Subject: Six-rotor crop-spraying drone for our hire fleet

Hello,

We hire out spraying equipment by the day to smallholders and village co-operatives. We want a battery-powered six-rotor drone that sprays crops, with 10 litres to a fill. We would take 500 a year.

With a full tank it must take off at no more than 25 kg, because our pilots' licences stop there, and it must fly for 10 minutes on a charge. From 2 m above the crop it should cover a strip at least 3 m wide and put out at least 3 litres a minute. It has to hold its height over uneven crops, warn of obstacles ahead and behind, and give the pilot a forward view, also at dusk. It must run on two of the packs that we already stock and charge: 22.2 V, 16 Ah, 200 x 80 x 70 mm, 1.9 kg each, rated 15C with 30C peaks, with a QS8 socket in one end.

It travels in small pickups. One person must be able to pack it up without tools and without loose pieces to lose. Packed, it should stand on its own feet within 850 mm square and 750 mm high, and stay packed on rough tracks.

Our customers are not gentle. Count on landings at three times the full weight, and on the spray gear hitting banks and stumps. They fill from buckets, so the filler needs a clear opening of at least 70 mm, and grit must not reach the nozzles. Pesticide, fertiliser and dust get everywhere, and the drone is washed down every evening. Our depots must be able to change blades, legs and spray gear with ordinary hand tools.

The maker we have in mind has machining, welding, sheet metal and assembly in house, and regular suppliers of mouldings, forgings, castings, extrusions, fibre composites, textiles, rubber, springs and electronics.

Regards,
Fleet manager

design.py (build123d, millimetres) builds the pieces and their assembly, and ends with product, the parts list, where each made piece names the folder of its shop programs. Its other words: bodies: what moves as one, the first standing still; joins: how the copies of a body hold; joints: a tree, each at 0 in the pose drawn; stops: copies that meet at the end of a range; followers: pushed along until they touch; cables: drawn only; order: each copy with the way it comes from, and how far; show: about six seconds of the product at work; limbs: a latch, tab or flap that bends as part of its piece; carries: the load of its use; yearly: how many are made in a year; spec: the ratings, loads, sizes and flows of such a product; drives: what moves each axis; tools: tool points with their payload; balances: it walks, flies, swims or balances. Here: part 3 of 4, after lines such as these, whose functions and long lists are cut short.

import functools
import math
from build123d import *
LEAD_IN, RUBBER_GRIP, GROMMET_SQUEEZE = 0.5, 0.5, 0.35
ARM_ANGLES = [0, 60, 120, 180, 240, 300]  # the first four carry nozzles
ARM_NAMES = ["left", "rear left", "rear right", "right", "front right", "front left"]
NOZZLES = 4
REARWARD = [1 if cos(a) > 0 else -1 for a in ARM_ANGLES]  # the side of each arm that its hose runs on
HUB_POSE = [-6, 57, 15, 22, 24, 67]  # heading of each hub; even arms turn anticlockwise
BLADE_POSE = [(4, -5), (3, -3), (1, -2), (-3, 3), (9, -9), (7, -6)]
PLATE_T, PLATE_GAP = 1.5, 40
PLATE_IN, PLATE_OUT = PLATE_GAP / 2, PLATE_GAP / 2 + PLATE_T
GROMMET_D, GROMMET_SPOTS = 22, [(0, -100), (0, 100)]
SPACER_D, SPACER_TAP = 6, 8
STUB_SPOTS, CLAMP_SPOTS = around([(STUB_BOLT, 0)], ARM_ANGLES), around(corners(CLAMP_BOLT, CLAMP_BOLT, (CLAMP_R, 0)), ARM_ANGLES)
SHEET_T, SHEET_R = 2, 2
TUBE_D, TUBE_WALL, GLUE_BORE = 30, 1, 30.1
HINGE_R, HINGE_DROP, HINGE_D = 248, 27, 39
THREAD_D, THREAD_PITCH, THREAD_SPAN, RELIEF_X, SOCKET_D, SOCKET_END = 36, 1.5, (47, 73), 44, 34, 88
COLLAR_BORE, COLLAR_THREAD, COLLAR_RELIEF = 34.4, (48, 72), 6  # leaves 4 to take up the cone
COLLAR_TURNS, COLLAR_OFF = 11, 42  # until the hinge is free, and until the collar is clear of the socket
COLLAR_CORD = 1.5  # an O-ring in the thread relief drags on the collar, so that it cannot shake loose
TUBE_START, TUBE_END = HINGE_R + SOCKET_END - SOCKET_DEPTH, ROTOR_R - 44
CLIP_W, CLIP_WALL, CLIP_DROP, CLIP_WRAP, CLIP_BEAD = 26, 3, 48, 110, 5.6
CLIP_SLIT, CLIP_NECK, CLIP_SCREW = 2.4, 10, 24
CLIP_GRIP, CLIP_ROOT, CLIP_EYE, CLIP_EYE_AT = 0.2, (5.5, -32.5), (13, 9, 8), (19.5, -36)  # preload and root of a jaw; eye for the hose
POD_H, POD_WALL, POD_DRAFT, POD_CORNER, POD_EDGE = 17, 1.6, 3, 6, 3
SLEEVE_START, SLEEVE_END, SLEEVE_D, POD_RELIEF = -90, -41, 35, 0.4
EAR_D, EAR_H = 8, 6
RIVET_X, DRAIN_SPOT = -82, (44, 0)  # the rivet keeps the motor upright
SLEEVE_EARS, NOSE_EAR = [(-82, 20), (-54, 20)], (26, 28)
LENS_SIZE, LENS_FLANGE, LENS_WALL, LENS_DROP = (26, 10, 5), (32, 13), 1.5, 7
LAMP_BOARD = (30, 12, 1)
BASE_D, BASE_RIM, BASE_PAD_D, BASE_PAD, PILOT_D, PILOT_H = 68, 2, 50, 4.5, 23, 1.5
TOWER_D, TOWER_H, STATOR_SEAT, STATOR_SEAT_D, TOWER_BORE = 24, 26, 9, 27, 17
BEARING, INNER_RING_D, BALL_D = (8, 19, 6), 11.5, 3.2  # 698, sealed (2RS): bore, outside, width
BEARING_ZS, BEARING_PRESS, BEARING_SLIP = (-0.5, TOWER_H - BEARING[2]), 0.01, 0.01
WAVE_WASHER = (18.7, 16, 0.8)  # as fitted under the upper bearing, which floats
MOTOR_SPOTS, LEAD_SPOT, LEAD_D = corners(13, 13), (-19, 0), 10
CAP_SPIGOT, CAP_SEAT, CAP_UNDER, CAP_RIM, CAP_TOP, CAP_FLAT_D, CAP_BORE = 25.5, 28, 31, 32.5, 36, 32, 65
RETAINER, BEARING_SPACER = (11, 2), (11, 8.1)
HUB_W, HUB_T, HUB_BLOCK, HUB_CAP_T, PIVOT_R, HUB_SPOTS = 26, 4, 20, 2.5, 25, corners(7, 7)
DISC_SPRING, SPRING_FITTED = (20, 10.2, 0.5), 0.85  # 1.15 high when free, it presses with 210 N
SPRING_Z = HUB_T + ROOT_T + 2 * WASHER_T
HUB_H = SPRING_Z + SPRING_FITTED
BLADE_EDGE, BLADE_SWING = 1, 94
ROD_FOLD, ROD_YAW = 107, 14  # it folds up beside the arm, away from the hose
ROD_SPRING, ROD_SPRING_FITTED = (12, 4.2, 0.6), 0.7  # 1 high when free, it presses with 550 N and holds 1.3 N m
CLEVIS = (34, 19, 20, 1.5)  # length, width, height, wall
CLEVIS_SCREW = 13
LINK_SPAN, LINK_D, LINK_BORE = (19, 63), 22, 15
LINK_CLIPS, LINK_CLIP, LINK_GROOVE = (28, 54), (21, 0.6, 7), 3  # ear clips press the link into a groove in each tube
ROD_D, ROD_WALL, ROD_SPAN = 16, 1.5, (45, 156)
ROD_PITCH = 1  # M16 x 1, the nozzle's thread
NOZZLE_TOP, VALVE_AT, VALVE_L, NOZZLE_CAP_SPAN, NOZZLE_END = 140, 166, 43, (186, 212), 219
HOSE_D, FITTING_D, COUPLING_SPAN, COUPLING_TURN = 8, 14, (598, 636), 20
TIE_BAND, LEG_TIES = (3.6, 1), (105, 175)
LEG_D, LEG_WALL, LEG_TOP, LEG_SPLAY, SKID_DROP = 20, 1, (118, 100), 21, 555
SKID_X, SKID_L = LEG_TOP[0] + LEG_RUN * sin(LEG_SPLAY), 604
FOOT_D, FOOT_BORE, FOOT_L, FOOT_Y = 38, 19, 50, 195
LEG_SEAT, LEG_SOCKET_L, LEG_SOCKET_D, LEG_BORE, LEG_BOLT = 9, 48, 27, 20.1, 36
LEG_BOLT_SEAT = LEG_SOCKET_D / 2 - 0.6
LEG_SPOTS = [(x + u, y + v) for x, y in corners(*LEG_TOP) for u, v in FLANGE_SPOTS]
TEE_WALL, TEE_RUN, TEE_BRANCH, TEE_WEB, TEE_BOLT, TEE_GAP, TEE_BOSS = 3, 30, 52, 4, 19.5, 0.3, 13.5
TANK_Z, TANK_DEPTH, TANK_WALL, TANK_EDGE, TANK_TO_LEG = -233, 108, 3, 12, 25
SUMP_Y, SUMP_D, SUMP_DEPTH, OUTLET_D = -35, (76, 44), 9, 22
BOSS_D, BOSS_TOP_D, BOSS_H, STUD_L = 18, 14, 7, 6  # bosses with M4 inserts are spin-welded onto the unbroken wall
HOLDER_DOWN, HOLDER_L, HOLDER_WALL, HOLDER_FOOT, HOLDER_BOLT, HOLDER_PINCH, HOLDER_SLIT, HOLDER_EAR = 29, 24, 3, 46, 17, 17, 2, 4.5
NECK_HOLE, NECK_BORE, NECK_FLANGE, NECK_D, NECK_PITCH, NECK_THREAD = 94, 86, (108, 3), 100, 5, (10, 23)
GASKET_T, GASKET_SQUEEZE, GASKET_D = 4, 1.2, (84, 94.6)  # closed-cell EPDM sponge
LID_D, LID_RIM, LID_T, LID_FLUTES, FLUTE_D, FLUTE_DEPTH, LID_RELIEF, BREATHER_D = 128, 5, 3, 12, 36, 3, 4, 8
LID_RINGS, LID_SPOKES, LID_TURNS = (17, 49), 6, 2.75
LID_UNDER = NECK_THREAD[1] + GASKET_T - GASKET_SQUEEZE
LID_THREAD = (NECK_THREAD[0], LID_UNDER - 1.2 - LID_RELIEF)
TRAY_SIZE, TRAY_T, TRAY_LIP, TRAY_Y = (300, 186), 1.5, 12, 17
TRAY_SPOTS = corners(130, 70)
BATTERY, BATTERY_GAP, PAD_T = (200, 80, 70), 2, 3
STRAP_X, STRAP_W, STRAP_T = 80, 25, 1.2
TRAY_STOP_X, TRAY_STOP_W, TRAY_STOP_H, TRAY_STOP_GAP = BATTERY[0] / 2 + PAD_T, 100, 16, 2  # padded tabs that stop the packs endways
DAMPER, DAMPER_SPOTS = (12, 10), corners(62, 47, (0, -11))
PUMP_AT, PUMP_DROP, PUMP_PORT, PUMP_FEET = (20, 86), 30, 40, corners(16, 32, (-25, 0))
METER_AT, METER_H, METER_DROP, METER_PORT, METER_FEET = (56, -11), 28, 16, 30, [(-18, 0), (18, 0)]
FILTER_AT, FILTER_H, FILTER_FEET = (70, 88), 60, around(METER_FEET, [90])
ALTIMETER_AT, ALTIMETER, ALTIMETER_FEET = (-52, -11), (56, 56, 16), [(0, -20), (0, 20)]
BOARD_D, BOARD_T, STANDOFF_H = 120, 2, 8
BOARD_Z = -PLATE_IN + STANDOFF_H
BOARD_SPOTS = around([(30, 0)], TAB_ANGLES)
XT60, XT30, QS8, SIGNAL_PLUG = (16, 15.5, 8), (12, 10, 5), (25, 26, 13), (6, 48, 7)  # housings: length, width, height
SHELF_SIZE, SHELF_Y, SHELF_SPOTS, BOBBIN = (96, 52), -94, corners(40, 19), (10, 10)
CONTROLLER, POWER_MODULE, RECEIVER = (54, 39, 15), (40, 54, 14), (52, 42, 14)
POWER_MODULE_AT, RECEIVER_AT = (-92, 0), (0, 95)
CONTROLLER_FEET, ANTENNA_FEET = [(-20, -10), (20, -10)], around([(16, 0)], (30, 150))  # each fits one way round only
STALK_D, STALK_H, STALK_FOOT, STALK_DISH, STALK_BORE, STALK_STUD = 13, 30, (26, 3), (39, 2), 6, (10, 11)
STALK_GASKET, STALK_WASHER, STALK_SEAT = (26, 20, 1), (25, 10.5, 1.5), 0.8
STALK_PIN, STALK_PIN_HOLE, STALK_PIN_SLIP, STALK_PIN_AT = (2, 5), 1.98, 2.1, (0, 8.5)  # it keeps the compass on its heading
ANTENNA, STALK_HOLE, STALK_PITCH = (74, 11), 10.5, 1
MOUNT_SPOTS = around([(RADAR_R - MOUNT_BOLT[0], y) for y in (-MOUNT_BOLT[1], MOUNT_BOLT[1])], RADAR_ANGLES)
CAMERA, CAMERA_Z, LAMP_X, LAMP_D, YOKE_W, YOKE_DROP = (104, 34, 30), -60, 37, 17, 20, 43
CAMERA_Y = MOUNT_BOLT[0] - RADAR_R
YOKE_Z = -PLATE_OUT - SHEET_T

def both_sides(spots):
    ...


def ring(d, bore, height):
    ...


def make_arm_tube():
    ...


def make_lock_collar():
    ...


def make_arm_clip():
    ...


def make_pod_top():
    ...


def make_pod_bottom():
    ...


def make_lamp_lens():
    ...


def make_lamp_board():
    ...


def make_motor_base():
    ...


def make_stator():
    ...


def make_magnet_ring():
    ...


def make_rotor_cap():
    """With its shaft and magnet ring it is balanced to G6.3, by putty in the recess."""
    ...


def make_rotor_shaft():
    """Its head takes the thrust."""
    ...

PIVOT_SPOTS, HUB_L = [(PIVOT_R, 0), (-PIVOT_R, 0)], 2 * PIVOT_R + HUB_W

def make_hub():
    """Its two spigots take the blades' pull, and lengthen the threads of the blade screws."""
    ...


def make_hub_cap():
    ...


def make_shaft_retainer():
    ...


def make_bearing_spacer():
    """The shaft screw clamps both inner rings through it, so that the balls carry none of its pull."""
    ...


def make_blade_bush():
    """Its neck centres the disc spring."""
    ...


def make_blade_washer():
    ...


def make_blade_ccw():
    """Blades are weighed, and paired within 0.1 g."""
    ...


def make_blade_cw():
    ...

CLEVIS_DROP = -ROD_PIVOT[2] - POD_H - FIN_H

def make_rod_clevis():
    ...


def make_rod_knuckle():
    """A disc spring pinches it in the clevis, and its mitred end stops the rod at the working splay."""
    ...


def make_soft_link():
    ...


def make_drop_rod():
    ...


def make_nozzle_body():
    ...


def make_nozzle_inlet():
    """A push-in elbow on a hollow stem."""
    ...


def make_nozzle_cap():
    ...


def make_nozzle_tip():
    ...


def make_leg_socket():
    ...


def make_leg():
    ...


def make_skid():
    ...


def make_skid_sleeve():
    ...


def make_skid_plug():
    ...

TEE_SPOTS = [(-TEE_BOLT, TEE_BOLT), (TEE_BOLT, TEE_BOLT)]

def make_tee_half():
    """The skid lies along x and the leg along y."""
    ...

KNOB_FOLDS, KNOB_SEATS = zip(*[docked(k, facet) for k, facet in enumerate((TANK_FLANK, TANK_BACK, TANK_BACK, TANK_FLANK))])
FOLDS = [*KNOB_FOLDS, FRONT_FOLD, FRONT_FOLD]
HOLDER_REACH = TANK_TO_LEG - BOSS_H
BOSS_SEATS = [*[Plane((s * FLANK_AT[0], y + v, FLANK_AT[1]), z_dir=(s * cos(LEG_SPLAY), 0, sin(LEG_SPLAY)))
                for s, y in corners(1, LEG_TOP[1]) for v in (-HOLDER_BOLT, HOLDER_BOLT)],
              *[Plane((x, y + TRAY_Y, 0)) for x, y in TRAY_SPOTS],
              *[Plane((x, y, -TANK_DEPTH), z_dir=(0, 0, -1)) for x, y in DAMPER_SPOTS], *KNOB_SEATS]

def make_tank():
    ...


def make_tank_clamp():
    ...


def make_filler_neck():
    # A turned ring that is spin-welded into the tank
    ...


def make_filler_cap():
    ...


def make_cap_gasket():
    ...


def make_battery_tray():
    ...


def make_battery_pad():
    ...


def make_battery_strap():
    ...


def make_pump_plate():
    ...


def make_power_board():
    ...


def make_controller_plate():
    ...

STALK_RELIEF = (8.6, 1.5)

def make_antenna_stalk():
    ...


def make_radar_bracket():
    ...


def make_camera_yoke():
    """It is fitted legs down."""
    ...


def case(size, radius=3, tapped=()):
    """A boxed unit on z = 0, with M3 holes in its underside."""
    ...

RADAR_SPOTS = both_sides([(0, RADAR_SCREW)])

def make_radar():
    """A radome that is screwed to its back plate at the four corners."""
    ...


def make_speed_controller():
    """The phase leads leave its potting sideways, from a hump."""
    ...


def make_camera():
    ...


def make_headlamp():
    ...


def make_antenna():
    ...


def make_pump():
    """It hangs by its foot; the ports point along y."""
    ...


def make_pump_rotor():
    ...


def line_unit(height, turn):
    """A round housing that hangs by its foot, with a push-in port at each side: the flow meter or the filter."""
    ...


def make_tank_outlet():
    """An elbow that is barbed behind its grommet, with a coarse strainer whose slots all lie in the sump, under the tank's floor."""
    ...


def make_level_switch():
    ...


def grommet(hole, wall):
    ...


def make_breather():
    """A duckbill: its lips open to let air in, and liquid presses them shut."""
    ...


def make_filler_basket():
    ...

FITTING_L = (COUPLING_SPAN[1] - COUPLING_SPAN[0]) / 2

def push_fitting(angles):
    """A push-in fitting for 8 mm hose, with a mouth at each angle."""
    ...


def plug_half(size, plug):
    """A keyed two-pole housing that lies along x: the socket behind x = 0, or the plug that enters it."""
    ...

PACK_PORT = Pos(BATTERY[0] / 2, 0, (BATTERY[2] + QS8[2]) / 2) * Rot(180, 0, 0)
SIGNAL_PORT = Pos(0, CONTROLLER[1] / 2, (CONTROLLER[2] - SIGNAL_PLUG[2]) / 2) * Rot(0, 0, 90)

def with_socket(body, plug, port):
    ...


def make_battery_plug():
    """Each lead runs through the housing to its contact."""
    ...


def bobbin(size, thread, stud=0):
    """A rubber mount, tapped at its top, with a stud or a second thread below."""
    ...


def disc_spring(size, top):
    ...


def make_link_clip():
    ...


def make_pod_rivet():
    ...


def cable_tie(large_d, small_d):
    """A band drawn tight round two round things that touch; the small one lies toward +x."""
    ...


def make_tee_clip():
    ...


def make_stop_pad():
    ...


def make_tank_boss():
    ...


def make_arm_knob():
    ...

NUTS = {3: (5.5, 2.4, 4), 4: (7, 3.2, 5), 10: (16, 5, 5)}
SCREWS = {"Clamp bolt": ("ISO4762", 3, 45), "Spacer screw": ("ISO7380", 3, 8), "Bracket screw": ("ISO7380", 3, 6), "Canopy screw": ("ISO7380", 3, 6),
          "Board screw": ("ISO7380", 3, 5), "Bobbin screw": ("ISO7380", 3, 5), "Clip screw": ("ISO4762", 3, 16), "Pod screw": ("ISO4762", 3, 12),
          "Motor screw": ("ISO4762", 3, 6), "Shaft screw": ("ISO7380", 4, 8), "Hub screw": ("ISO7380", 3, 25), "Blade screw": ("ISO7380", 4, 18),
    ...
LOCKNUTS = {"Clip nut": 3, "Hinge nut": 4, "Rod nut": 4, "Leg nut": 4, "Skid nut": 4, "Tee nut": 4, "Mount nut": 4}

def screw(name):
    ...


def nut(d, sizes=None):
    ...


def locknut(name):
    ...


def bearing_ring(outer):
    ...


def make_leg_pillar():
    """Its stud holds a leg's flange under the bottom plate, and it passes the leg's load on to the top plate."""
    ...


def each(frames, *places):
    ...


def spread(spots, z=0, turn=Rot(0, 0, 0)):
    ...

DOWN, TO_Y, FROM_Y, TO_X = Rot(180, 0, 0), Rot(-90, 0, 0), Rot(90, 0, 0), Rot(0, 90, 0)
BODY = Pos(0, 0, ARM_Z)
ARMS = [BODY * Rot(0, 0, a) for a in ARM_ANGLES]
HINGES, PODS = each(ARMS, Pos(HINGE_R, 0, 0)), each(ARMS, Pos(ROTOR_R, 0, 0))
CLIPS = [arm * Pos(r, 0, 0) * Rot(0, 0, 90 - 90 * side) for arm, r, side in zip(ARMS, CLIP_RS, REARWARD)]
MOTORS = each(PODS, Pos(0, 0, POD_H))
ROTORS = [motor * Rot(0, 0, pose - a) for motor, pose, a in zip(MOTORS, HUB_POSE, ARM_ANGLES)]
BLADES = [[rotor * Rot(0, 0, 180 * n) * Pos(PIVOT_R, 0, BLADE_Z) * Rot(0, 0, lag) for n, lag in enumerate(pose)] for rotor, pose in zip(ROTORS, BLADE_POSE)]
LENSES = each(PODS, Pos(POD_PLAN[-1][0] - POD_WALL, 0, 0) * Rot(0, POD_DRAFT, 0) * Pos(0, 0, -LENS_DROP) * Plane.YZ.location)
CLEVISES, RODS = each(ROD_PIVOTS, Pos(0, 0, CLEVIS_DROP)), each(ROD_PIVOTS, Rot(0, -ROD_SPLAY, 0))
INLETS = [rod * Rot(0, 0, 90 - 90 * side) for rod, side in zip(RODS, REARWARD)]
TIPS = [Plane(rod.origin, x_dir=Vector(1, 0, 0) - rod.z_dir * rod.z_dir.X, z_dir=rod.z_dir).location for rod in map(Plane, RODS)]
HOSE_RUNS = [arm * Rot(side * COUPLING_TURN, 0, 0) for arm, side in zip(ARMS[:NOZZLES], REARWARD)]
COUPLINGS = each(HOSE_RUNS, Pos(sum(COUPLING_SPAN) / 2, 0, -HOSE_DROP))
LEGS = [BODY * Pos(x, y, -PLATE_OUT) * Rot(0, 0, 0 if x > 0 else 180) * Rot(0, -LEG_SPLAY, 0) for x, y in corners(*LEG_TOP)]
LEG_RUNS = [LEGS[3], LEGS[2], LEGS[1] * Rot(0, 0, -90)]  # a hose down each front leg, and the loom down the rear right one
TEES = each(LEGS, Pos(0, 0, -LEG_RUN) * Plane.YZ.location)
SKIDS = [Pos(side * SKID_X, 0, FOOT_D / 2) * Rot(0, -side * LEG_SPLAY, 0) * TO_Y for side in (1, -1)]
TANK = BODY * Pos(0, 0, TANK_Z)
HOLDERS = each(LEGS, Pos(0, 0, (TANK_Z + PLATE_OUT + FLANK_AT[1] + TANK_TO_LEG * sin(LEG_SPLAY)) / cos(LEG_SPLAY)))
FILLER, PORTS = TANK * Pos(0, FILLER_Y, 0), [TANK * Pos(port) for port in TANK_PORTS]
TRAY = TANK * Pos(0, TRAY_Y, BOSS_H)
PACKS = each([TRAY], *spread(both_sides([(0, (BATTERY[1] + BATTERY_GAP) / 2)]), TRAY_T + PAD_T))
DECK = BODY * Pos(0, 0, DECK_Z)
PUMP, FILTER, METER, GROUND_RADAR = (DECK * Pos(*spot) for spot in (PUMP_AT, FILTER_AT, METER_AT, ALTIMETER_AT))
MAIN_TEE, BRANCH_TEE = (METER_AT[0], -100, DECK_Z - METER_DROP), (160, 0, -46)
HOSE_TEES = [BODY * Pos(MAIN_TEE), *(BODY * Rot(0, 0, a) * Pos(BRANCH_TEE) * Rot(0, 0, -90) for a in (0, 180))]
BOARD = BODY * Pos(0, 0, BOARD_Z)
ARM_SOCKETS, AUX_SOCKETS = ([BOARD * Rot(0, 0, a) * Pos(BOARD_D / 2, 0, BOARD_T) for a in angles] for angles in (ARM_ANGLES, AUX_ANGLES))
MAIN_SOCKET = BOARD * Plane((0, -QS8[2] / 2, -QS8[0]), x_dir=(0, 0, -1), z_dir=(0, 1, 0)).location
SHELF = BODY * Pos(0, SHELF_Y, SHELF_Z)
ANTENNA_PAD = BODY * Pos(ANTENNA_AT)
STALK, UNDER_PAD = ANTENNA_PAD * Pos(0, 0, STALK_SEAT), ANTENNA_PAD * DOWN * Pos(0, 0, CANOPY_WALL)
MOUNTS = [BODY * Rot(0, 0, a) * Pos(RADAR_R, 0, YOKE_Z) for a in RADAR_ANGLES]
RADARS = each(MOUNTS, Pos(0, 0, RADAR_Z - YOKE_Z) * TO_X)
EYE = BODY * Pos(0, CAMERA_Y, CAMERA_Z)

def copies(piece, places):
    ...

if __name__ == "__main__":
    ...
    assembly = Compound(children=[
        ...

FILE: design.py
        *copies(make_lock_collar(), HINGES),  # Lock collar
        *copies(make_arm_tube(), each(ARMS, Pos(TUBE_START, 0, 0))),  # Arm tube
        *copies(make_arm_clip(), CLIPS),  # Arm clip
        *copies(screw("Clip screw"), each(CLIPS, Pos(0, CLIP_NECK / 2, -CLIP_SCREW) * TO_Y)),  # Clip screw
        *copies(locknut("Clip nut"), each(CLIPS, Pos(0, -CLIP_NECK / 2, -CLIP_SCREW) * FROM_Y)),  # Clip nut

        *copies(make_pod_top(), PODS),  # Pod top
        *copies(make_pod_bottom(), each(PODS, DOWN)),  # Pod bottom
        *copies(screw("Pod screw"), each(PODS, *spread(both_sides(SLEEVE_EARS), EAR_H), *spread(both_sides([NOSE_EAR]), -EAR_H, DOWN))),  # Pod screw
        *copies(make_pod_rivet(), each(PODS, Pos(RIVET_X, 0, 0))),  # Pod rivet
        *copies(make_speed_controller(), each(PODS, Pos(0, 0, POD_WALL - POD_H))),  # Speed controller
        *copies(make_lamp_lens(), LENSES),  # Lamp lens
        *copies(make_lamp_board(), each(LENSES, Pos(0, 0, -LENS_WALL - LAMP_BOARD[2]))),  # Lamp board
        *copies(make_motor_base(), MOTORS),  # Motor base
        *copies(screw("Motor screw"), each(MOTORS, *spread(MOTOR_SPOTS, -POD_WALL, DOWN))),  # Motor screw
        *copies(ring(LEAD_D + RUBBER_GRIP / 2, LEAD_D - 2, POD_WALL + BASE_PAD), each(MOTORS, Pos(*LEAD_SPOT, -POD_WALL))),  # Lead grommet
        *copies(make_stator(), each(MOTORS, Pos(0, 0, STATOR_SEAT))),  # Stator
        *copies(bearing_ring(True), each(MOTORS, *[Pos(0, 0, z) for z in BEARING_ZS])),  # Bearing outer ring
        *copies(bearing_ring(False), each(MOTORS, *[Pos(0, 0, z) for z in BEARING_ZS])),  # Bearing inner ring
        *copies(make_bearing_spacer(), each(MOTORS, Pos(0, 0, BEARING_ZS[0] + BEARING[2]))),  # Bearing spacer
        *copies(ring(*WAVE_WASHER), each(MOTORS, Pos(0, 0, BEARING_ZS[1] - WAVE_WASHER[2]))),  # Wave washer
        *copies(make_rotor_shaft(), ROTORS),  # Rotor shaft
        *copies(make_rotor_cap(), ROTORS),  # Rotor cap
        *copies(make_magnet_ring(), ROTORS),  # Magnet ring
        *copies(make_shaft_retainer(), each(ROTORS, Pos(0, 0, BEARING_ZS[0]) * DOWN)),  # Shaft retainer
        *copies(screw("Shaft screw"), each(ROTORS, Pos(0, 0, BEARING_ZS[0] - RETAINER[1]) * DOWN)),  # Shaft screw
        *copies(make_hub(), each(ROTORS, Pos(0, 0, CAP_TOP))),  # Hub
        *copies(make_hub_cap(), each(ROTORS, Pos(0, 0, CAP_TOP + HUB_H))),  # Hub cap
        *copies(screw("Hub screw"), each(ROTORS, *spread(HUB_SPOTS, CAP_TOP + HUB_H + HUB_CAP_T))),  # Hub screw
        *copies(screw("Blade screw"), each(ROTORS, *spread(PIVOT_SPOTS, CAP_TOP + HUB_H + HUB_CAP_T))),  # Blade screw
        *copies(make_blade_bush(), each(ROTORS, *spread(PIVOT_SPOTS, CAP_TOP + HUB_T))),  # Blade bush
        *copies(make_blade_washer(), each(ROTORS, *spread(PIVOT_SPOTS, CAP_TOP + HUB_T), *spread(PIVOT_SPOTS, CAP_TOP + SPRING_Z, DOWN))),  # Blade washer

        *copies(disc_spring(DISC_SPRING, SPRING_FITTED), each(ROTORS, *spread(PIVOT_SPOTS, CAP_TOP + SPRING_Z))),  # Blade spring
        *copies(make_blade_ccw(), sum(BLADES[::2], [])),  # Blade CCW
        *copies(make_blade_cw(), sum(BLADES[1::2], [])),  # Blade CW

        *copies(make_rod_clevis(), CLEVISES),  # Rod clevis
        *copies(screw("Clevis screw"), each(CLEVISES, *spread([(-CLEVIS_SCREW, 0), (CLEVIS_SCREW, 0)], -CLEVIS[3], DOWN))),  # Clevis screw
        *copies(screw("Rod bolt"), each(CLEVISES, Pos(0, -CLEVIS[1] / 2, -CLEVIS_DROP) * FROM_Y)),  # Rod bolt
        *copies(disc_spring(ROD_SPRING, ROD_SPRING_FITTED), each(CLEVISES, Pos(0, CLEVIS[1] / 2, -CLEVIS_DROP) * TO_Y)),  # Rod spring
        *copies(locknut("Rod nut"), each(CLEVISES, Pos(0, CLEVIS[1] / 2 + ROD_SPRING_FITTED, -CLEVIS_DROP) * TO_Y)),  # Rod nut
        *copies(make_rod_knuckle(), RODS),  # Rod knuckle
        *copies(make_soft_link(), each(RODS, Pos(0, 0, -LINK_SPAN[1]))),  # Soft link
        *copies(make_link_clip(), each(RODS, *[Pos(0, 0, -down) for down in LINK_CLIPS])),  # Link clip
        *copies(make_drop_rod(), RODS),  # Drop rod
        *copies(make_nozzle_body(), RODS),  # Nozzle body
        *copies(make_nozzle_inlet(), INLETS),  # Nozzle inlet
        *copies(make_nozzle_tip(), TIPS),  # Nozzle tip
        *copies(make_nozzle_cap(), TIPS),  # Nozzle cap
        *copies(push_fitting([0, 180]), COUPLINGS),  # Hose coupling
        *copies(push_fitting([0, 180, 90]), HOSE_TEES),  # Hose tee
        *copies(make_tee_clip(), each(ARMS[::3], Pos(BRANCH_TEE) * Pos(FITTING_L - 6.5, 0, 0))),  # Tee clip
        *copies(cable_tie(SLEEVE_D, FITTING_D), each(HOSE_RUNS, Pos(COUPLING_SPAN[1] - 5, 0, 0) * TO_X)),  # Pod tie
        *copies(cable_tie(LEG_D, HOSE_D), each(LEG_RUNS, *[Pos(0, 0, -down) for down in LEG_TIES])),  # Leg tie

        *copies(make_leg_socket(), LEGS),  # Leg socket
        *copies(make_leg_pillar(), each([BODY], *spread(LEG_SPOTS, -PLATE_IN))),  # Leg pillar
        *copies(screw("Socket screw"), each([BODY], *spread(LEG_SPOTS, PLATE_OUT))),  # Socket screw
        *copies(make_leg(), each(LEGS, Pos(0, 0, -LEG_SEAT))),  # Leg
        *copies(screw("Leg bolt"), each(LEGS, Pos(0, -LEG_BOLT_SEAT, -LEG_BOLT) * FROM_Y)),  # Leg bolt
        *copies(locknut("Leg nut"), each(LEGS, Pos(0, LEG_BOLT_SEAT, -LEG_BOLT) * TO_Y)),  # Leg nut
        *copies(make_tee_half(), each(TEES, Pos(), Rot(0, 180, 0))),  # Tee half
        *copies(screw("Tee bolt"), each(TEES, *spread(TEE_SPOTS, TEE_WEB))),  # Tee bolt
        *copies(locknut("Tee nut"), each(TEES, *spread(TEE_SPOTS, -TEE_WEB, DOWN))),  # Tee nut
        *copies(make_skid(), SKIDS),  # Skid
        *copies(screw("Skid bolt"), each(TEES, Pos(0, 0, TEE_BOSS))),  # Skid bolt
        *copies(locknut("Skid nut"), each(TEES, DOWN * Pos(0, 0, TEE_BOSS))),  # Skid nut
        *copies(make_skid_sleeve(), each(SKIDS, *[Pos(0, 0, y - FOOT_L / 2) for y in (FOOT_Y, -FOOT_Y)])),  # Skid sleeve
        *copies(make_skid_plug(), each(SKIDS, Pos(0, 0, SKID_L / 2), DOWN * Pos(0, 0, SKID_L / 2))),  # Skid plug

        TANK * make_tank(),  # Tank-1
        *copies(make_tank_boss(), [TANK * seat.location for seat in BOSS_SEATS]),  # Tank boss
        *copies(make_arm_knob(), [TANK * seat.offset(BOSS_H).location for seat in KNOB_SEATS]),  # Arm knob
        *copies(make_tank_clamp(), HOLDERS),  # Tank clamp
        *copies(screw("Pinch screw"), each(HOLDERS, Pos(HOLDER_PINCH, -HOLDER_SLIT / 2 - HOLDER_EAR, 0) * FROM_Y)),  # Pinch screw
        *copies(screw("Tank screw"), each(HOLDERS, *spread(both_sides([(HOLDER_WALL - HOLDER_REACH, HOLDER_BOLT)]), 0, TO_X))),  # Tank screw
        FILLER * make_filler_neck(),  # Filler neck-1
        FILLER * Pos(0, 0, NECK_THREAD[1]) * make_filler_basket(),  # Filler basket-1
        FILLER * make_filler_cap(),  # Filler cap-1
        FILLER * Pos(0, 0, LID_UNDER - GASKET_T) * make_cap_gasket(),  # Cap gasket-1
        FILLER * Pos(0, 0, LID_UNDER + LID_T) * make_breather(),  # Breather-1
        TRAY * make_battery_tray(),  # Battery tray-1
        *copies(screw("Tray screw"), each([TRAY], *spread(TRAY_SPOTS, TRAY_T))),  # Tray screw
        TRAY * Pos(0, 0, TRAY_T) * make_battery_pad(),  # Battery pad-1
        *copies(make_stop_pad(), [TRAY * Pos(side * (TRAY_STOP_X - PAD_T / 2), 0, TRAY_STOP_H) for side in (-1, 1)]),  # Stop pad
        *copies(with_socket(case(BATTERY, 5), QS8, PACK_PORT), PACKS),  # Battery
        *copies(make_battery_plug(), each(PACKS, PACK_PORT)),  # Battery plug
        *copies(make_battery_strap(), each([TRAY], Pos(-STRAP_X, 0, 0), Pos(STRAP_X, 0, 0))),  # Battery strap

        *copies(grommet(OUTLET_D, TANK_WALL), PORTS),  # Tank grommet
        PORTS[0] * make_tank_outlet(),  # Tank outlet-1
        PORTS[1] * make_level_switch(),  # Level switch-1
        *copies(bobbin(DAMPER, 4, STUD_L), each([DECK], *spread(DAMPER_SPOTS, SHEET_T + DAMPER[1], DOWN))),  # Pump damper
        *copies(screw("Damper screw"), each([DECK], *spread(DAMPER_SPOTS, 0, DOWN))),  # Damper screw
        DECK * make_pump_plate(),  # Pump plate-1
        PUMP * make_pump(),  # Pump-1
        PUMP * make_pump_rotor(),  # Pump rotor-1
        *copies(screw("Pump screw"), each([PUMP], *spread(PUMP_FEET, SHEET_T))),  # Pump screw
        FILTER * line_unit(FILTER_H, 90),  # Line filter-1
        *copies(screw("Filter screw"), each([FILTER], *spread(FILTER_FEET, SHEET_T))),  # Filter screw
        METER * line_unit(METER_H, 0),  # Flow meter-1
        GROUND_RADAR * DOWN * case(ALTIMETER, 5, ALTIMETER_FEET),  # Terrain radar-1
        *copies(screw("Sensor screw"), each([METER], *spread(METER_FEET, SHEET_T)) + each([GROUND_RADAR], *spread(ALTIMETER_FEET, SHEET_T))),  # Sensor screw

        BOARD * make_power_board(),  # Power board-1
        *copies(nut(3, (5.5, STANDOFF_H, STANDOFF_H)), each([BODY], *spread(BOARD_SPOTS, -PLATE_IN))),  # Board standoff
        *copies(screw("Board screw"), each([BODY], *spread(BOARD_SPOTS, -PLATE_OUT, DOWN), *spread(BOARD_SPOTS, BOARD_Z + BOARD_T))),  # Board screw
        *copies(plug_half(XT60, False), ARM_SOCKETS),  # Arm socket
        *copies(plug_half(XT60, True), ARM_SOCKETS),  # Arm plug
        *copies(plug_half(XT30, False), AUX_SOCKETS),  # Auxiliary socket
        *copies(plug_half(XT30, True), AUX_SOCKETS),  # Auxiliary plug
        MAIN_SOCKET * plug_half(QS8, False),  # Main socket-1
        MAIN_SOCKET * plug_half(QS8, True),  # Main plug-1
        *copies(grommet(GROMMET_D, PLATE_T), each([BODY], *spread(GROMMET_SPOTS, -PLATE_OUT))),  # Cable grommet
        *copies(bobbin(BOBBIN, 3), each([SHELF], *spread(SHELF_SPOTS, -BOBBIN[1]))),  # Bobbin
        *copies(screw("Bobbin screw"), each([SHELF], *spread(SHELF_SPOTS, -BOBBIN[1] - PLATE_T, DOWN), *spread(SHELF_SPOTS, PLATE_T))),  # Bobbin screw
        SHELF * make_controller_plate(),  # Controller plate-1
        SHELF * Pos(0, 0, PLATE_T) * with_socket(case(CONTROLLER, tapped=CONTROLLER_FEET), SIGNAL_PLUG, SIGNAL_PORT),  # Flight controller-1
        *copies(screw("Controller screw"), each([SHELF], *spread(CONTROLLER_FEET, 0, DOWN))),  # Controller screw
        SHELF * Pos(0, 0, PLATE_T) * SIGNAL_PORT * plug_half(SIGNAL_PLUG, True),  # Signal plug-1
        BODY * Pos(*POWER_MODULE_AT, PLATE_OUT) * case(POWER_MODULE),  # Power module-1
        BODY * Pos(*RECEIVER_AT, PLATE_OUT) * case(RECEIVER),  # Receiver-1
        STALK * make_antenna_stalk(),  # Antenna stalk-1
        STALK * Pos(*STALK_PIN_AT, STALK_FOOT[1] - STALK_PIN[1]) * ring(STALK_PIN[0], 0, STALK_PIN[1]),  # Stalk pin-1
        ANTENNA_PAD * ring(*STALK_GASKET),  # Stalk gasket-1
        UNDER_PAD * ring(*STALK_WASHER),  # Stalk washer-1
        UNDER_PAD * Pos(0, 0, STALK_WASHER[2]) * nut(STALK_STUD[0]),  # Stalk nut-1
        STALK * Pos(0, 0, STALK_H) * make_antenna(),  # Satellite receiver-1
        *copies(screw("Antenna screw"), each([STALK], *spread(ANTENNA_FEET, STALK_H - STALK_DISH[1], DOWN))),  # Antenna screw
        *copies(make_radar_bracket(), MOUNTS),  # Radar bracket
        *copies(make_radar(), RADARS),  # Obstacle radar
        *copies(screw("Sensor screw"), each(RADARS, *spread(RADAR_SPOTS, -SHEET_T, DOWN))),  # Sensor screw
        *copies(screw("Mount bolt"), each([BODY], *spread(MOUNT_SPOTS, -PLATE_IN))),  # Mount bolt
        *copies(locknut("Mount nut"), each([BODY], *spread(MOUNT_SPOTS[:2], YOKE_Z - SHEET_T, DOWN), *spread(MOUNT_SPOTS[2:], YOKE_Z, DOWN))),  # Mount nut
        BODY * Pos(0, CAMERA_Y, YOKE_Z) * DOWN * make_camera_yoke(),  # Camera yoke-1
        EYE * make_camera(),  # Camera-1
        *copies(make_headlamp(), each([EYE], *spread([(-LAMP_X, -CAMERA[1] / 2), (LAMP_X, -CAMERA[1] / 2)], 0, FROM_Y))),  # Headlamp glass
        *copies(screw("Sensor screw"), [EYE * Rot(0, 0, a) * Pos(CAMERA[0] / 2 + SHEET_T, 0, 0) * TO_X for a in (0, 180)]),  # Sensor screw
    ])


# ---------------------------------------------------------------- the product
def named(piece, k=0, count=1):
    """The names of the k-th set of so many copies."""
    return [f"{piece}-{k * count + n + 1}" for n in range(count)]


def one(piece, k=0):
    return f"{piece}-{k + 1}"


def point(frame, *local):
    return [round(v, 3) for v in (frame * Pos(*local)).position]


def way(frame, *local):
    return [round(v, 6) for v in ((frame * Pos(*local)).position - frame.position).normalized()]


def thread(d, start, end, male=False, pitch=None):
    return {"male": male, "d": d, "pitch": pitch or {3: 0.5, 4: 0.7}[d], "from": list(start), "to": list(end)}


def tapped(d, spots, start, end):
    return [thread(d, (x, y, start), (x, y, end)) for x, y in spots]


def bought(name, grams, finish="black plastic", **more):
    return {"bought": name, "grams": grams, "finish": finish, **more}


BLACK, GREY, GREEN = "#1e1f22 anodised aluminium", "#38383d paint", "#35d0a6 plastic"
ALLOY, SHEET, CASTING, NYLON, STAINLESS = "aluminium 6061-T6", "aluminium 5052-H32", "aluminium A380", "PA6-GF30", "stainless steel 303"
HARD_STAINLESS, SPRING_STEEL = "stainless steel 420", "stainless spring steel 301"
TUBE_ALLOY = "aluminium 7075-T6"
MADE = {
    (TUBE_ALLOY, "#2e2e33 anodised aluminium"): ["Arm stub", "Arm tube"],
    (ALLOY, BLACK): ["Bottom plate", "Top plate", "Controller plate", "Motor base", "Rotor cap", "Hub", "Hub cap", "Blade bush",
                     "Rod clevis", "Rod knuckle", "Drop rod", "Leg", "Skid", "Tank clamp", "Antenna stalk"],
    (ALLOY, "#a0202a anodised aluminium"): ["Spacer"],
    (SHEET, BLACK): ["Canopy bracket", "Battery tray", "Pump plate", "Radar bracket", "Camera yoke"],
    (CASTING, GREY): ["Hinge root", "Hinge socket"],
    (CASTING, "black paint"): ["Pod top", "Pod bottom", "Leg socket"], (CASTING, "aluminium"): ["Root clamp"],
    (HARD_STAINLESS, "stainless steel"): ["Hinge pin"], (STAINLESS, "stainless steel"): ["Rotor shaft"],
    (ALLOY, "aluminium"): ["Bearing spacer"], ("stainless steel 304", "stainless steel"): ["Shaft retainer"],
    (NYLON, "#333338 plastic"): ["Lock collar", "Arm clip", "Tee half"],
    (NYLON, "#6c6c76 plastic"): ["Blade CCW", "Blade CW"],
    ("ASA", GREEN): ["Canopy"], ("HDPE", "#dcd6c6 plastic"): ["Tank", "Filler neck"], ("PP", "black plastic"): ["Filler cap"],
    ("PC", "clear"): ["Lamp lens"], ("PTFE", "white plastic"): ["Blade washer"], ("FR4", "green plastic"): ["Power board", "Lamp board"],
    ("rubber EPDM", "black rubber"): ["Soft link"], ("foam", "#4a4644 foam"): ["Battery pad", "Skid sleeve"],
    ("foam", "#1c1c1e foam"): ["Canopy seal", "Arch seal", "Socket seal", "Cap gasket"],  # closed-cell EPDM
}
pieces = {name: {"folder": name.lower().replace(" ", "_"), "material": material, "finish": finish} for (material, finish), names in MADE.items() for name in names}
pieces["Hinge socket"]["threads"] = [thread(THREAD_D, (THREAD_SPAN[0], 0, 0), (THREAD_SPAN[1], 0, 0), True, THREAD_PITCH)]
pieces["Lock collar"]["threads"] = [thread(THREAD_D, (COLLAR_THREAD[0], 0, 0), (COLLAR_THREAD[1], 0, 0), False, THREAD_PITCH)]
pieces["Filler neck"]["threads"] = [thread(NECK_D, (0, 0, NECK_THREAD[0]), (0, 0, NECK_THREAD[1]), True, NECK_PITCH)]
pieces["Filler cap"]["threads"] = [thread(NECK_D, (0, 0, LID_THREAD[0]), (0, 0, LID_THREAD[1]), False, NECK_PITCH)]
ROD_THREAD = ROD_D, (0, 0, -ROD_SPAN[1]), (0, 0, -NOZZLE_TOP)
pieces["Drop rod"]["threads"] = [thread(*ROD_THREAD, True, ROD_PITCH)]
pieces["Antenna stalk"]["threads"] = [thread(STALK_STUD[0], (0, 0, -STALK_RELIEF[1]), (0, 0, -STALK_STUD[1]), True, STALK_PITCH)]
# Every screw without a locknut carries a patch of thread locker
pieces |= {name: {"bought": f"{standard} M{d}x{length}", "finish": "stainless steel"} for name, (standard, d, length) in SCREWS.items()}
pieces["Blade screw"]["finish"] = "zinc steel"  # class 10.9
pieces |= {name: {"bought": f"ISO10511 M{d}", "finish": "stainless steel"} for name, d in LOCKNUTS.items()}
PUMP_NAME = "diaphragm pump 5 l/min with brushless motor 44.4 V 60 W and its driver"
NOZZLE_NAME = "anti-drip spray nozzle with 8 mm swivel inlet and 110 degree fan tip, 0.85 l/min"
MOTOR_NAME, CAMERA_NAME = "frameless brushless motor 6215, 180 rpm/V, 44.4 V 2200 W, with thermistor in its winding", "FPV camera with two LED lamps 12 V 4 W"
ON_AXIS = [(0, 0)]
pieces |= {
    "Stalk pin": {"bought": f"ISO2338 {STALK_PIN[0]}x{STALK_PIN[1]}", "finish": "stainless steel"},
    "Clamp nut": {"bought": "CLINCH M3", "finish": "stainless steel"},
    "Hinge washer": bought("thick washer DIN 7349, 4.3 x 12 x 1.6", 1.2, "stainless steel", material="stainless steel 304"),
    "Collar ring": {"bought": f"ORING {SOCKET_D}x{COLLAR_CORD}", "finish": "black rubber", "material": "rubber EPDM"},
    "Canopy washer": bought("large washer 3.2 x 9 x 0.8", 0.3, "stainless steel", material="stainless steel 304"),
    "Leg pillar": bought("hexagon standoff M4 x 40, stud and thread", 4.5, "aluminium", material=ALLOY,
                         threads=[thread(4, (0, 0, 0), (0, 0, -STUD_L), True), *tapped(4, ON_AXIS, PLATE_GAP, PLATE_GAP - SPACER_TAP)]),
    "Stalk nut": bought("thin hexagon nut M10 x 1", 5, "stainless steel", material="stainless steel 304",
                        threads=[thread(STALK_STUD[0], (0, 0, 0), (0, 0, NUTS[STALK_STUD[0]][1]), pitch=STALK_PITCH)]),
    "Bearing outer ring": {"bought": "BEARING 698"}, "Bearing inner ring": {"bought": "BEARING 698"},
    "Stator": bought(MOTOR_NAME, 185, "copper"), "Magnet ring": bought(MOTOR_NAME, 110, "black paint", material="steel"),
    "Speed controller": bought("potted FOC motor driver 12S 80 A, with 5 V lamp output, thermistor input and two-way signal", 45),
    "Nozzle inlet": bought(NOZZLE_NAME, 5, material="PP"),
    "Nozzle body": bought(NOZZLE_NAME, 28, material="PP", threads=[thread(*ROD_THREAD, False, ROD_PITCH)]),
    "Nozzle tip": bought(NOZZLE_NAME, 2, GREEN, material="acetal (POM)"),
    "Nozzle cap": bought(NOZZLE_NAME, 7, GREEN, material="PP"),
    "Hose coupling": bought("push-in hose coupling 8 mm", 6, "#1c2140 plastic", material="acetal (POM)"),
    "Hose tee": bought("push-in hose tee 8 mm", 9, material="acetal (POM)"),
    "Blade spring": bought("disc spring DIN 2093 C20, 20 x 10.2 x 0.5, free height 1.15", 0.9, "stainless steel", material=SPRING_STEEL),
    "Rod spring": bought("disc spring 12 x 4.2 x 0.6, free height 1", 0.5, "stainless steel", material=SPRING_STEEL),
    "Hinge spring": bought("disc spring 12.5 x 6.2 x 1, free height 1.2", 0.7, "stainless steel", material=SPRING_STEEL),
    "Friction washer": bought("fabric laminate washer 6.2 x 12 x 0.5", 0.1, material="phenolic laminate"),
    "Wave washer": bought("wave washer 18.7 x 16, free height 1.6, 30 N at 0.8", 0.2, "stainless steel", material=SPRING_STEEL),
    "Link clip": bought("stepless ear clip 22.6 x 7", 3, "blackened steel", material="stainless steel 304"),
    "Tube rivet": bought("countersunk blind rivet 3.2 x 8", 0.2, "aluminium", material=SHEET, set=True),
    "Pod rivet": bought("blind rivet 3.2 x 8", 0.2, "aluminium", material=SHEET, set=True),
    "Tee clip": bought("self-adhesive stand-off pipe clip 14 mm", 2, material="PA6"),
    "Pod tie": bought("cable tie 3.6 x 200", 0.7, material="PA6", flexible=True), "Leg tie": bought("cable tie 3.6 x 140", 0.5, material="PA6", flexible=True),
    "Stalk gasket": bought("EPDM sealing washer 20 x 26 x 1", 0.5, "black rubber", material="rubber EPDM"),
    "Stalk washer": bought("penny washer 10.5 x 25 x 1.5", 5, "stainless steel", material="stainless steel 304"),
    "Skid plug": bought("rubber end plug for 20 x 1 tube", 3, "black rubber", material="rubber EPDM"),
    "Tank boss": bought("spin-weld boss 18 x 7 with M4 insert", 2.5, "#dcd6c6 plastic", material="HDPE", threads=tapped(4, ON_AXIS, BOSS_H, 0)),
    "Arm knob": bought("ball knob 30 with M4 stud", 14, "#dcd6c6 plastic", material="PP", threads=[thread(4, (0, 0, 0), (0, 0, -STUD_L), True)]),
    "Filler basket": bought("filler strainer basket 84 x 55, 30 mesh", 22, "white plastic", material="PP"),
    "Line filter": bought("line strainer with screw-off bowl, 80 mesh (0.18 mm), 8 mm push-in ports", 35, material="PP", threads=tapped(3, FILTER_FEET, 0, -7)),
    "Stub grommet": bought("split three-hole cable grommet 28", 5, "black rubber", material="rubber EPDM"),
    "Breather": bought("push-in duckbill check valve 8 mm, lets air in", 1, "black rubber", material="rubber EPDM"),
    "Battery": bought("LiPo battery pack 6S 22.2 V 16 Ah 15C, 30C peak, with 400 A fuse, protection and thermistor", 1900),
    "Battery strap": bought("hook-and-loop strap 25 x 550", 12, "black fabric", material="fabric", flexible=True),
    "Stop pad": bought("self-adhesive foam strip 100 x 10 x 3", 0.5, "#1c1c1e foam", material="foam"),
    "Tank grommet": bought("tank grommet 16 x 22", 2, "black rubber", material="rubber EPDM"),
    "Cable grommet": bought("cable grommet 16 x 22", 2, "black rubber", material="rubber EPDM"),
    "Lead grommet": bought("cable sleeve grommet 8 x 10", 0.2, "black rubber", material="silicone"),
    "Tank outlet": bought("tank elbow with strainer, 12 mm push-in", 10, material="PP"),
    "Level switch": bought("optical liquid level sensor 5 V", 8, material="PP"),
    "Pump damper": bought("rubber mount 12 x 10, M4 stud and thread", 5, "black rubber",
                          threads=[thread(4, (0, 0, 0), (0, 0, -STUD_L), True), *tapped(4, ON_AXIS, DAMPER[1], DAMPER[1] - 5)]),
    "Bobbin": bought("rubber mount 10 x 10, M3 both ends", 2, "black rubber", threads=tapped(3, ON_AXIS, 0, 4) + tapped(3, ON_AXIS, BOBBIN[1], BOBBIN[1] - 4)),
    "Pump": bought(PUMP_NAME, 260, threads=tapped(4, PUMP_FEET, 0, -7)), "Pump rotor": bought(PUMP_NAME, 80, "steel"),
    "Flow meter": bought("turbine flow sensor 5 V, 0.3 to 6 l/min", 35, threads=tapped(3, METER_FEET, 0, -7)),
    "Terrain radar": bought("24 GHz terrain radar sensor 12 V 2 W", 60, threads=tapped(3, ALTIMETER_FEET, 0, 7)),
    "Obstacle radar": bought("24 GHz obstacle radar sensor 12 V 2 W", 80, "#3a3c46 plastic", threads=tapped(3, RADAR_SPOTS, 0, 7)),
    "Board standoff": bought("hexagon standoff M3 x 8", 0.4, "aluminium", threads=tapped(3, ON_AXIS, 0, STANDOFF_H)),
    "Arm socket": bought("XT60PW board socket 60 A", 4, "yellow plastic"), "Arm plug": bought("XT60 plug 60 A", 4, "yellow plastic"),
    "Auxiliary socket": bought("XT30PW board socket 15 A", 1.5, "yellow plastic"), "Auxiliary plug": bought("XT30 plug 15 A", 1.5, "yellow plastic"),
    "Main socket": bought("QS8 anti-spark socket 110 A, 300 A peak", 15), "Main plug": bought("QS8 anti-spark plug 110 A, 300 A peak", 18),
    "Battery plug": bought("QS8 anti-spark plug 110 A, 300 A peak", 18), "Signal plug": bought("keyed signal plug, 2 x 22 ways, 2 mm pitch", 3, "white plastic"),
    "Flight controller": bought("flight controller with gyroscopes and barometer 5 V 3 W", 55, "#2c2c30 paint", threads=tapped(3, CONTROLLER_FEET, 0, 7)),
    "Power module": bought("power module 44.4 V to 5 V 3 A and 12 V 2 A, fused", 40),
    "Receiver": bought("2.4 GHz radio receiver and video link 12 V 2 W", 25),
    "Satellite receiver": bought("GNSS receiver and compass 5 V 0.5 W", 40, "#4e4a60 plastic", threads=tapped(3, ANTENNA_FEET, 0, 7)),
    "Camera": bought(CAMERA_NAME, 65, threads=[thread(3, (s * CAMERA[0] / 2, 0, 0), (s * (CAMERA[0] / 2 - 7), 0, 0)) for s in (-1, 1)]),
    "Headlamp glass": bought(CAMERA_NAME, 1, "white plastic"),
}

bodies = {"frame": ["Bottom plate-1"], "pump shaft": ["Pump rotor-1"], "filler cap": ["Filler cap-1", "Cap gasket-1", "Breather-1"]}
joints = [{"name": "pump", "type": "hinge", "on": "frame", "moves": "pump shaft", "at": point(PUMP, -70, 0, -PUMP_DROP), "axis": [1, 0, 0]},
          {"name": "filler cap", "type": "screw", "on": "frame", "moves": "filler cap", "at": point(FILLER, 0, 0, NECK_THREAD[1]), "axis": [0, 0, 1],
           "pitch": NECK_PITCH, "range": [0, LID_TURNS * 360], "comes_out": True}]
drives = [{"joint": "pump", "by": ["Pump-1", "Pump rotor-1"], "rated": 0.15, "peak": 0.3, "speed": 3500 * 6}]
stops, limbs, followers = [], [], []
# "glue" is foam tape under power module and receiver, the seals, the pads and the tee clips, and potting round speed controllers and lamps
# "press" is the grip of sprung contacts on a plug, and has retaining compound on a bearing's outer ring
joins = [["Canopy seal-1", "Bottom plate-1", "glue"], ["Filler neck-1", "Tank-1", "weld"], ["Breather-1", "Filler cap-1", "press"], ["Cap gasket-1", "Filler cap-1", "press"],
         ["Battery pad-1", "Battery tray-1", "glue"], ["Tank outlet-1", "Tank grommet-1", "press"], ["Level switch-1", "Tank grommet-2", "press"],
         ["Socket seal-1", "Bottom plate-1", "glue"], ["Filler basket-1", "Filler neck-1", "rests"], ["Power module-1", "Top plate-1", "glue"],
         ["Receiver-1", "Top plate-1", "glue"], ["Stalk pin-1", "Antenna stalk-1", "press"], ["Signal plug-1", "Flight controller-1", "press"],
         *[[one("Battery plug", k), one("Battery", k), "press"] for k in range(2)],
         *[[one("Tee clip", k), other, how] for k in range(2) for other, how in (("Bottom plate-1", "glue"), (one("Hose tee", k + 1), "clamp"))],
         *[[name, "Tank-1", "weld"] for name in named("Tank boss", 0, len(BOSS_SEATS))],
         *[[name, "Battery tray-1", "glue"] for name in named("Stop pad", 0, 2)],
         *[[name, "Bottom plate-1", "press"] for name in named("Clamp nut", 0, len(STUB_SPOTS + CLAMP_SPOTS))],
         *[[name, "Tank-1", "press"] for name in named("Tank grommet", 0, 2)],
         *[[name, "Bottom plate-1", "press"] for name in named("Cable grommet", 0, 2)],
         *[[strap, held, "tie"] for strap in named("Battery strap", 0, 2) for held in ("Battery-1", "Battery-2", "Battery tray-1")]]
for kind, count in (("Arm", 6), ("Auxiliary", 2), ("Main", 1)):
    for k in range(count):
        joins += [[one(f"{kind} socket", k), "Power board-1", "solder"], [one(f"{kind} plug", k), one(f"{kind} socket", k), "press"]]
joins += [[tie, one("Leg", leg), "tie"] for k, leg in enumerate((3, 2, 1)) for tie in named("Leg tie", k, 2)]
for k in range(len(LEGS)):
    joins += [[one("Tank clamp", k), one("Leg", k), "clamp"], [one("Skid sleeve", k), one("Skid", k // 2), "press"], [one("Skid plug", k), one("Skid", k // 2), "press"],
              *[[half, one("Leg", k), "clamp"] for half in named("Tee half", k, 2)]]


def blade_names(k):
    return named("Blade CW" if k % 2 else "Blade CCW", k // 2, 2)

for k, side in enumerate(ARM_NAMES):
    arm, rotor, collar, fold, rod = (f"{side} {word}" for word in ("arm", "rotor", "collar", "fold", "nozzle rod"))
    bodies[arm] = [*(one(piece, k) for piece in ("Hinge socket", "Arm tube", "Arm clip", "Clip screw", "Clip nut", "Pod top", "Pod bottom", "Speed controller",
                                                 "Lamp lens", "Lamp board", "Motor base", "Stator", "Lead grommet", "Pod rivet", "Collar ring", "Wave washer")),
                   *named("Tube rivet", 2 * k + 1, 2), *named("Pod screw", k, 6), *named("Motor screw", k, 4), *named("Bearing outer ring", k, 2)]
    bodies[collar] = named("Lock collar", k)
    bodies[rotor] = [*(one(piece, k) for piece in ("Rotor shaft", "Rotor cap", "Magnet ring", "Bearing spacer", "Shaft retainer", "Shaft screw", "Hub", "Hub cap")),
                     *named("Bearing inner ring", k, 2), *named("Hub screw", k, 4), *named("Blade screw", k, 2), *named("Blade bush", k, 2),
                     *named("Blade washer", k, 4), *named("Blade spring", k, 2)]
    stowed = {collar: COLLAR_TURNS * 360, rotor: (ARM_ANGLES[k] + 90 - HUB_POSE[k]) % 360}
    joints += [{"name": fold, "type": "hinge", "on": "frame", "moves": arm, "at": point(HINGES[k], 0, 0, -HINGE_DROP), "axis": way(ARMS[k], 0, 1, 0),
                "range": [0, FOLDS[k]], "after": stowed, "holds_by": [one("Lock collar", k), one("Hinge root", k)]},
               {"name": collar, "type": "screw", "on": arm, "moves": collar, "at": point(HINGES[k], THREAD_SPAN[1], 0, 0), "axis": way(ARMS[k], 1, 0, 0),
                "pitch": THREAD_PITCH, "range": [0, COLLAR_OFF * 360], "comes_out": True},
               {"name": rotor, "type": "hinge", "on": arm, "moves": rotor, "at": point(MOTORS[k], 0, 0, TOWER_H / 2), "axis": [0, 0, 1]}]
    drives.append({"joint": rotor, "by": [one("Stator", k), one("Magnet ring", k)], "rated": 1.2, "peak": 3, "speed": 6500 * 6})
    knob = one("Arm knob", k) if k < len(KNOB_SEATS) else None
    stops += [{"joint": fold, "at": 0, "between": [one("Hinge socket", k), one("Hinge root", k)]},
              {"joint": fold, "at": FOLDS[k], "between": [one("Arm clip", k), knob or "Tank-1"]}]
    for n, hand in enumerate((1, -1) if knob else (), 1):
        jaw, (low, high) = f"{side} jaw {n}", sorted((hand * CLIP_ROOT[0], hand * TUBE_D))
        limbs.append({"name": jaw, "of": one("Arm clip", k), "box": [[-CLIP_W, low, -CLIP_DROP - TUBE_D], [CLIP_W, high, -CLIP_SCREW]],
                      "at": point(CLIPS[k], 0, hand * CLIP_ROOT[0], CLIP_ROOT[1]), "axis": way(CLIPS[k], hand, 0, 0), "range": [0, 4]})
        followers.append({"joint": jaw, "between": [jaw, knob], "toward": -1})
    for n, (copy, lag) in enumerate(zip(blade_names(k), BLADE_POSE[k])):
        blade = f"{side} blade {n + 1}"
        bodies[blade] = [copy]
        stowed[blade] = (90, -90)[n] - lag
        joints.append({"name": blade, "type": "hinge", "on": rotor, "moves": blade, "at": point(BLADES[k][n], 0, 0, 0), "axis": [0, 0, 1],
                       "range": [-BLADE_SWING - lag, BLADE_SWING - lag], "holds_by": [one("Blade washer", 4 * k + n), copy]})
    joins += [[one(a, k), one(b, k), how] for a, b, how in (
        ("Arm stub", "Hinge root", "glue"), ("Arm tube", "Hinge socket", "glue"), ("Arm clip", "Arm tube", "clamp"), ("Pod top", "Arm tube", "clamp"),
        ("Pod bottom", "Arm tube", "clamp"), ("Speed controller", "Pod bottom", "glue"), ("Lamp lens", "Pod bottom", "glue"), ("Lamp board", "Lamp lens", "glue"),
        ("Stator", "Motor base", "glue"), ("Magnet ring", "Rotor cap", "glue"), ("Rotor shaft", "Rotor cap", "press"), ("Lead grommet", "Pod top", "press"),
        ("Pod rivet", "Arm tube", "stake"), ("Stub grommet", "Arm stub", "press"), ("Arch seal", "Hinge root", "press"))]
    joins += [*[[name, one(tube, k), "stake"] for n, tube in enumerate(("Arm stub", "Arm tube")) for name in named("Tube rivet", 2 * k + n, 2)],
              [one("Bearing outer ring", 2 * k), one("Motor base", k), "press"],
              *[[name, one("Rotor shaft", k), "press"] for name in named("Bearing inner ring", k, 2)]]
    if k < NOZZLES:
        bodies[arm] += [*(one(piece, k) for piece in ("Rod clevis", "Rod bolt", "Rod spring", "Rod nut", "Hose coupling", "Pod tie")), *named("Clevis screw", k, 2)]
        bodies[rod] = [one(piece, k) for piece in ("Rod knuckle", "Soft link", "Drop rod", "Nozzle body", "Nozzle inlet", "Nozzle tip", "Nozzle cap")] + named("Link clip", k, 2)
        stowed[rod] = ROD_FOLD
        joints.append({"name": rod, "type": "hinge", "on": arm, "moves": rod, "at": point(RODS[k], 0, 0, 0), "axis": way(RODS[k], 0, 1, 0),
                       "range": [0, ROD_FOLD], "holds_by": [one("Rod knuckle", k), one("Rod clevis", k)]})
        stops += [{"joint": rod, "at": 0, "between": [one("Rod knuckle", k), one("Rod clevis", k)]},
                  {"joint": rod, "at": ROD_FOLD, "between": [one("Rod knuckle", k), one("Clevis screw", 2 * k)]}]
        joins += [[one(a, k), one(b, k), how] for a, b, how in (("Rod knuckle", "Soft link", "clamp"), ("Drop rod", "Soft link", "clamp"),
                                                                ("Pod tie", "Pod top", "tie"), ("Pod tie", "Hose coupling", "tie"))]
        joins += [[name, one("Soft link", k), "crimp"] for name in named("Link clip", k, 2)]


# ---------------------------------------------------------------- order of assembly
def put(names, frame, direction, travel=40):
    return {"put": [names] if isinstance(names, str) else names, "from": way(frame, *direction), "travel": travel}


def group(name, first, *steps):
    return {"group": name, "steps": [{"put": [first]}, *steps]}


ABOVE, BELOW, OUTSIDE, INSIDE, LEFT, RIGHT = (0, 0, 1), (0, 0, -1), (1, 0, 0), (-1, 0, 0), (0, 1, 0), (0, -1, 0)


def arm_groups(k):
    side, frame = ARM_NAMES[k], ARMS[k]

    def fit(piece, direction, travel=40, count=1, which=slice(None)):
        return put(named(piece, k, count)[which], frame, direction, travel)

    def bearing(n, direction):
        return put([one("Bearing outer ring", 2 * k + n), one("Bearing inner ring", 2 * k + n)], frame, direction)

    def rivets(n):
        return [put(name, frame, direction, 20) for name, direction in zip(named("Tube rivet", 2 * k + n, 2), (ABOVE, BELOW))]

    return [
        group(f"{side} bell", one("Rotor cap", k), fit("Rotor shaft", ABOVE, 50), fit("Magnet ring", BELOW)),
        group(f"{side} motor", one("Motor base", k), bearing(0, BELOW), fit("Bearing spacer", ABOVE), fit("Wave washer", ABOVE), bearing(1, ABOVE),
              fit("Stator", ABOVE), put(f"@{side} bell", frame, ABOVE),
              fit("Shaft retainer", BELOW), fit("Shaft screw", BELOW), fit("Pod top", BELOW), fit("Motor screw", BELOW, count=4), fit("Lead grommet", BELOW)),
        group(f"{side} lamp", one("Lamp lens", k), put(one("Lamp board", k), LENSES[k], BELOW)),
        group(f"{side} driver", one("Pod bottom", k), fit("Speed controller", ABOVE), put(f"@{side} lamp", frame, ABOVE)),
        group(f"{side} boom", one("Hinge socket", k), fit("Arm tube", OUTSIDE, 50), *rivets(1), fit("Collar ring", OUTSIDE, 400),
              fit("Lock collar", OUTSIDE, 400), fit("Arm clip", OUTSIDE, 220), put(one("Clip screw", k), CLIPS[k], LEFT, 60), put(one("Clip nut", k), CLIPS[k], RIGHT, 60),
              put(f"@{side} driver", frame, BELOW, 80), put(f"@{side} motor", frame, ABOVE),
              fit("Pod rivet", ABOVE, 70), fit("Pod screw", ABOVE, 70, 6, slice(4)), fit("Pod screw", BELOW, 80, 6, slice(4, 6))),
        group(f"{side} whole arm", one("Hinge root", k), fit("Arm stub", INSIDE, 50), *rivets(0), fit("Arch seal", INSIDE, 100),
              put(f"@{side} boom", frame, OUTSIDE, 60), fit("Friction washer", BELOW), fit("Hinge pin", RIGHT, 70),
              fit("Hinge spring", LEFT, 60), fit("Hinge washer", LEFT, 60), fit("Hinge nut", LEFT, 60), fit("Stub grommet", INSIDE)),
        group(f"{side} propeller", one("Hub", k), fit("Blade bush", ABOVE, count=2), fit("Blade washer", ABOVE, 40, 4, slice(2)), put(blade_names(k), frame, ABOVE),
              fit("Blade washer", ABOVE, 40, 4, slice(2, 4)), fit("Blade spring", ABOVE, count=2), fit("Hub cap", ABOVE), fit("Blade screw", ABOVE, count=2)),
    ]


def rod_steps(k):
    name, rod, arm = f"{ARM_NAMES[k]} nozzle", RODS[k], ARMS[k]
    return [group(name, one("Drop rod", k), put(one("Soft link", k), rod, ABOVE), put(named("Link clip", k, 2), rod, ABOVE, 60), put(one("Rod knuckle", k), rod, ABOVE),
                  put([one(f"Nozzle {part}", k) for part in ("body", "inlet", "tip", "cap")], rod, BELOW)),
            put(one("Rod clevis", k), arm, BELOW), put(named("Clevis screw", k, 2), arm, BELOW), put(f"@{name}", arm, BELOW),
            put(one("Rod bolt", k), rod, RIGHT, 60), put(one("Rod spring", k), rod, LEFT), put(one("Rod nut", k), rod, LEFT),
            put(one("Hose coupling", k), arm, (0, REARWARD[k], 0), 60)]


def leg_steps(k):
    leg = LEGS[k]
    return [put(one("Leg", k), leg, BELOW, 60), put(one("Leg bolt", k), leg, RIGHT, 60), put(one("Leg nut", k), leg, LEFT), put(one("Tank clamp", k), leg, BELOW, 340)]


def tee_steps(k):
    return [put(one("Tee half", 2 * k), TEES[k], ABOVE), put(one("Tee half", 2 * k + 1), TEES[k], BELOW),
            put([one("Skid bolt", k), *named("Tee bolt", k, 2)], TEES[k], ABOVE), put([one("Skid nut", k), *named("Tee nut", k, 2)], TEES[k], BELOW)]


def lower(names, travel=40):
    return put(names, BODY, ABOVE, travel)


def lift(names, travel=40):
    return put(names, BODY, BELOW, travel)


def arm_steps(k):
    """Each arm is bolted down by itself, before the next is laid in."""
    return [lower(one("Root clamp", k), 70), lower(f"@{ARM_NAMES[k]} whole arm", 140), lower(one("Root clamp", k + 6), 70), lower(one("Clamp bolt", k), 90)]


order = [
    *[step for k in range(6) for step in arm_groups(k)],
    group("power board", "Power board-1", lower(named("Arm socket", 0, 6) + named("Auxiliary socket", 0, 2)), lift("Main socket-1")),
    group("controller", "Controller plate-1", lower("Flight controller-1"), lift(named("Controller screw", 0, 2))),
    group("top deck", "Top plate-1", lift(named("Canopy bracket", 0, 4)), lower(named("Bracket screw", 0, 8)), lower(named("Bobbin", 0, 4)), lift(named("Bobbin screw", 0, 4)),
          lower("@controller"), lower(named("Bobbin screw", 1, 4)), lower(["Power module-1", "Receiver-1"]), put("Signal plug-1", BODY, LEFT)),
    group("pump deck", "Pump plate-1", lift(["Pump-1", "Pump rotor-1"]), lower(named("Pump screw", 0, 4)), lift(["Line filter-1", "Flow meter-1", "Terrain radar-1"]),
          lower(named("Filter screw", 0, 2) + named("Sensor screw", 0, 4))),
    group("tank", "Tank-1", lower("Filler neck-1"), *[put(one("Tank boss", k), seat.location, ABOVE) for k, seat in enumerate(BOSS_SEATS)],
          *[put(one("Arm knob", k), seat.location, ABOVE) for k, seat in enumerate(KNOB_SEATS)], lower("Filler basket-1", 70),
          lift(named("Tank grommet", 0, 2)), lift("Level switch-1"), lift(named("Pump damper", 0, 4)), lift("@pump deck"), lift(named("Damper screw", 0, 4), 70), lift("Tank outlet-1", 100),
          lower("Battery tray-1"), lower(named("Tray screw", 0, 4)), lower("Battery pad-1"), lower(named("Stop pad", 0, 2))),
    *[group(f"branch {k + 1}", one("Hose tee", k + 1), put(one("Tee clip", k), arm, OUTSIDE)) for k, arm in enumerate(ARMS[::3])],
    group("cap", "Filler cap-1", lift("Cap gasket-1"), lower("Breather-1")),
    group("antenna", "Antenna stalk-1", lift("Stalk pin-1"), lower("Satellite receiver-1"), lift(named("Antenna screw", 0, 2), 60)),
    group("canopy", "Canopy-1", lower("Stalk gasket-1"), lower("@antenna"), lift("Stalk washer-1", 90), lift("Stalk nut-1", 90)),
    *[group(f"radar {k + 1}", one("Radar bracket", k), put(one("Obstacle radar", k), mount, OUTSIDE), put(named("Sensor screw", k + 2, 2), mount, INSIDE, 60)) for k, mount in enumerate(MOUNTS)],
    *[group(f"skid {k + 1}", one("Skid", k), *[put(one(piece, 2 * k + n), BODY, end, 150) for piece in ("Skid sleeve", "Skid plug") for n, end in enumerate((LEFT, RIGHT))]) for k in range(2)],

    {"put": ["Bottom plate-1"]}, lift(named("Clamp nut", 0, len(STUB_SPOTS + CLAMP_SPOTS))), lift(named("Cable grommet", 0, 2)), lower(["Canopy seal-1", "Socket seal-1"]),
    lower(named("Spacer", 0, 6)), lift(named("Spacer screw", 0, 6)),
    *[step for k in range(4) for step in (lift(one("Leg socket", k)), lower(named("Leg pillar", k, 4), 60))],
    lift("@radar 1", 130), lift("@radar 2", 130), lift("Camera yoke-1", 60), lower(named("Mount bolt", 0, 4), 90), lift(named("Mount nut", 0, 4), 60),
    lower(named("Board standoff", 0, 4), 70), lift(named("Board screw", 0, 4), 70), lower("@power board", 100), lower(named("Board screw", 1, 4), 70),
    *[step for k in range(6) for step in arm_steps(k)],
    *[put(one(piece, k), socket, OUTSIDE, 20) for piece, sockets in (("Arm plug", ARM_SOCKETS), ("Auxiliary plug", AUX_SOCKETS)) for k, socket in enumerate(sockets)],
    lower("@top deck", 60), lower(named("Spacer screw", 1, 6) + named("Socket screw", 0, 16), 60), lower(named("Clamp bolt", 0, len(STUB_SPOTS + CLAMP_SPOTS))[6:], 90),
    lift("@branch 1", 70), lift("@branch 2", 70),
    put(["Camera-1", *named("Headlamp glass", 0, 2)], BODY, BELOW), put("Sensor screw-9", BODY, OUTSIDE), put("Sensor screw-10", BODY, INSIDE),
    *[step for k in range(4) for step in leg_steps(k)], lift("@tank", 360),
    *[step for k, leg in enumerate(LEGS) for step in (put(named("Tank screw", k, 2), leg, OUTSIDE, 60), put(one("Pinch screw", k), leg, RIGHT))],
    lift("@skid 1"), lift("@skid 2"), *[step for k in range(4) for step in tee_steps(k)],
    *[step for k in range(NOZZLES) for step in rod_steps(k)],
    lift("Hose tee-1"), {"put": named("Pod tie", 0, NOZZLES) + named("Leg tie", 0, 6), "in_place": "tied"},
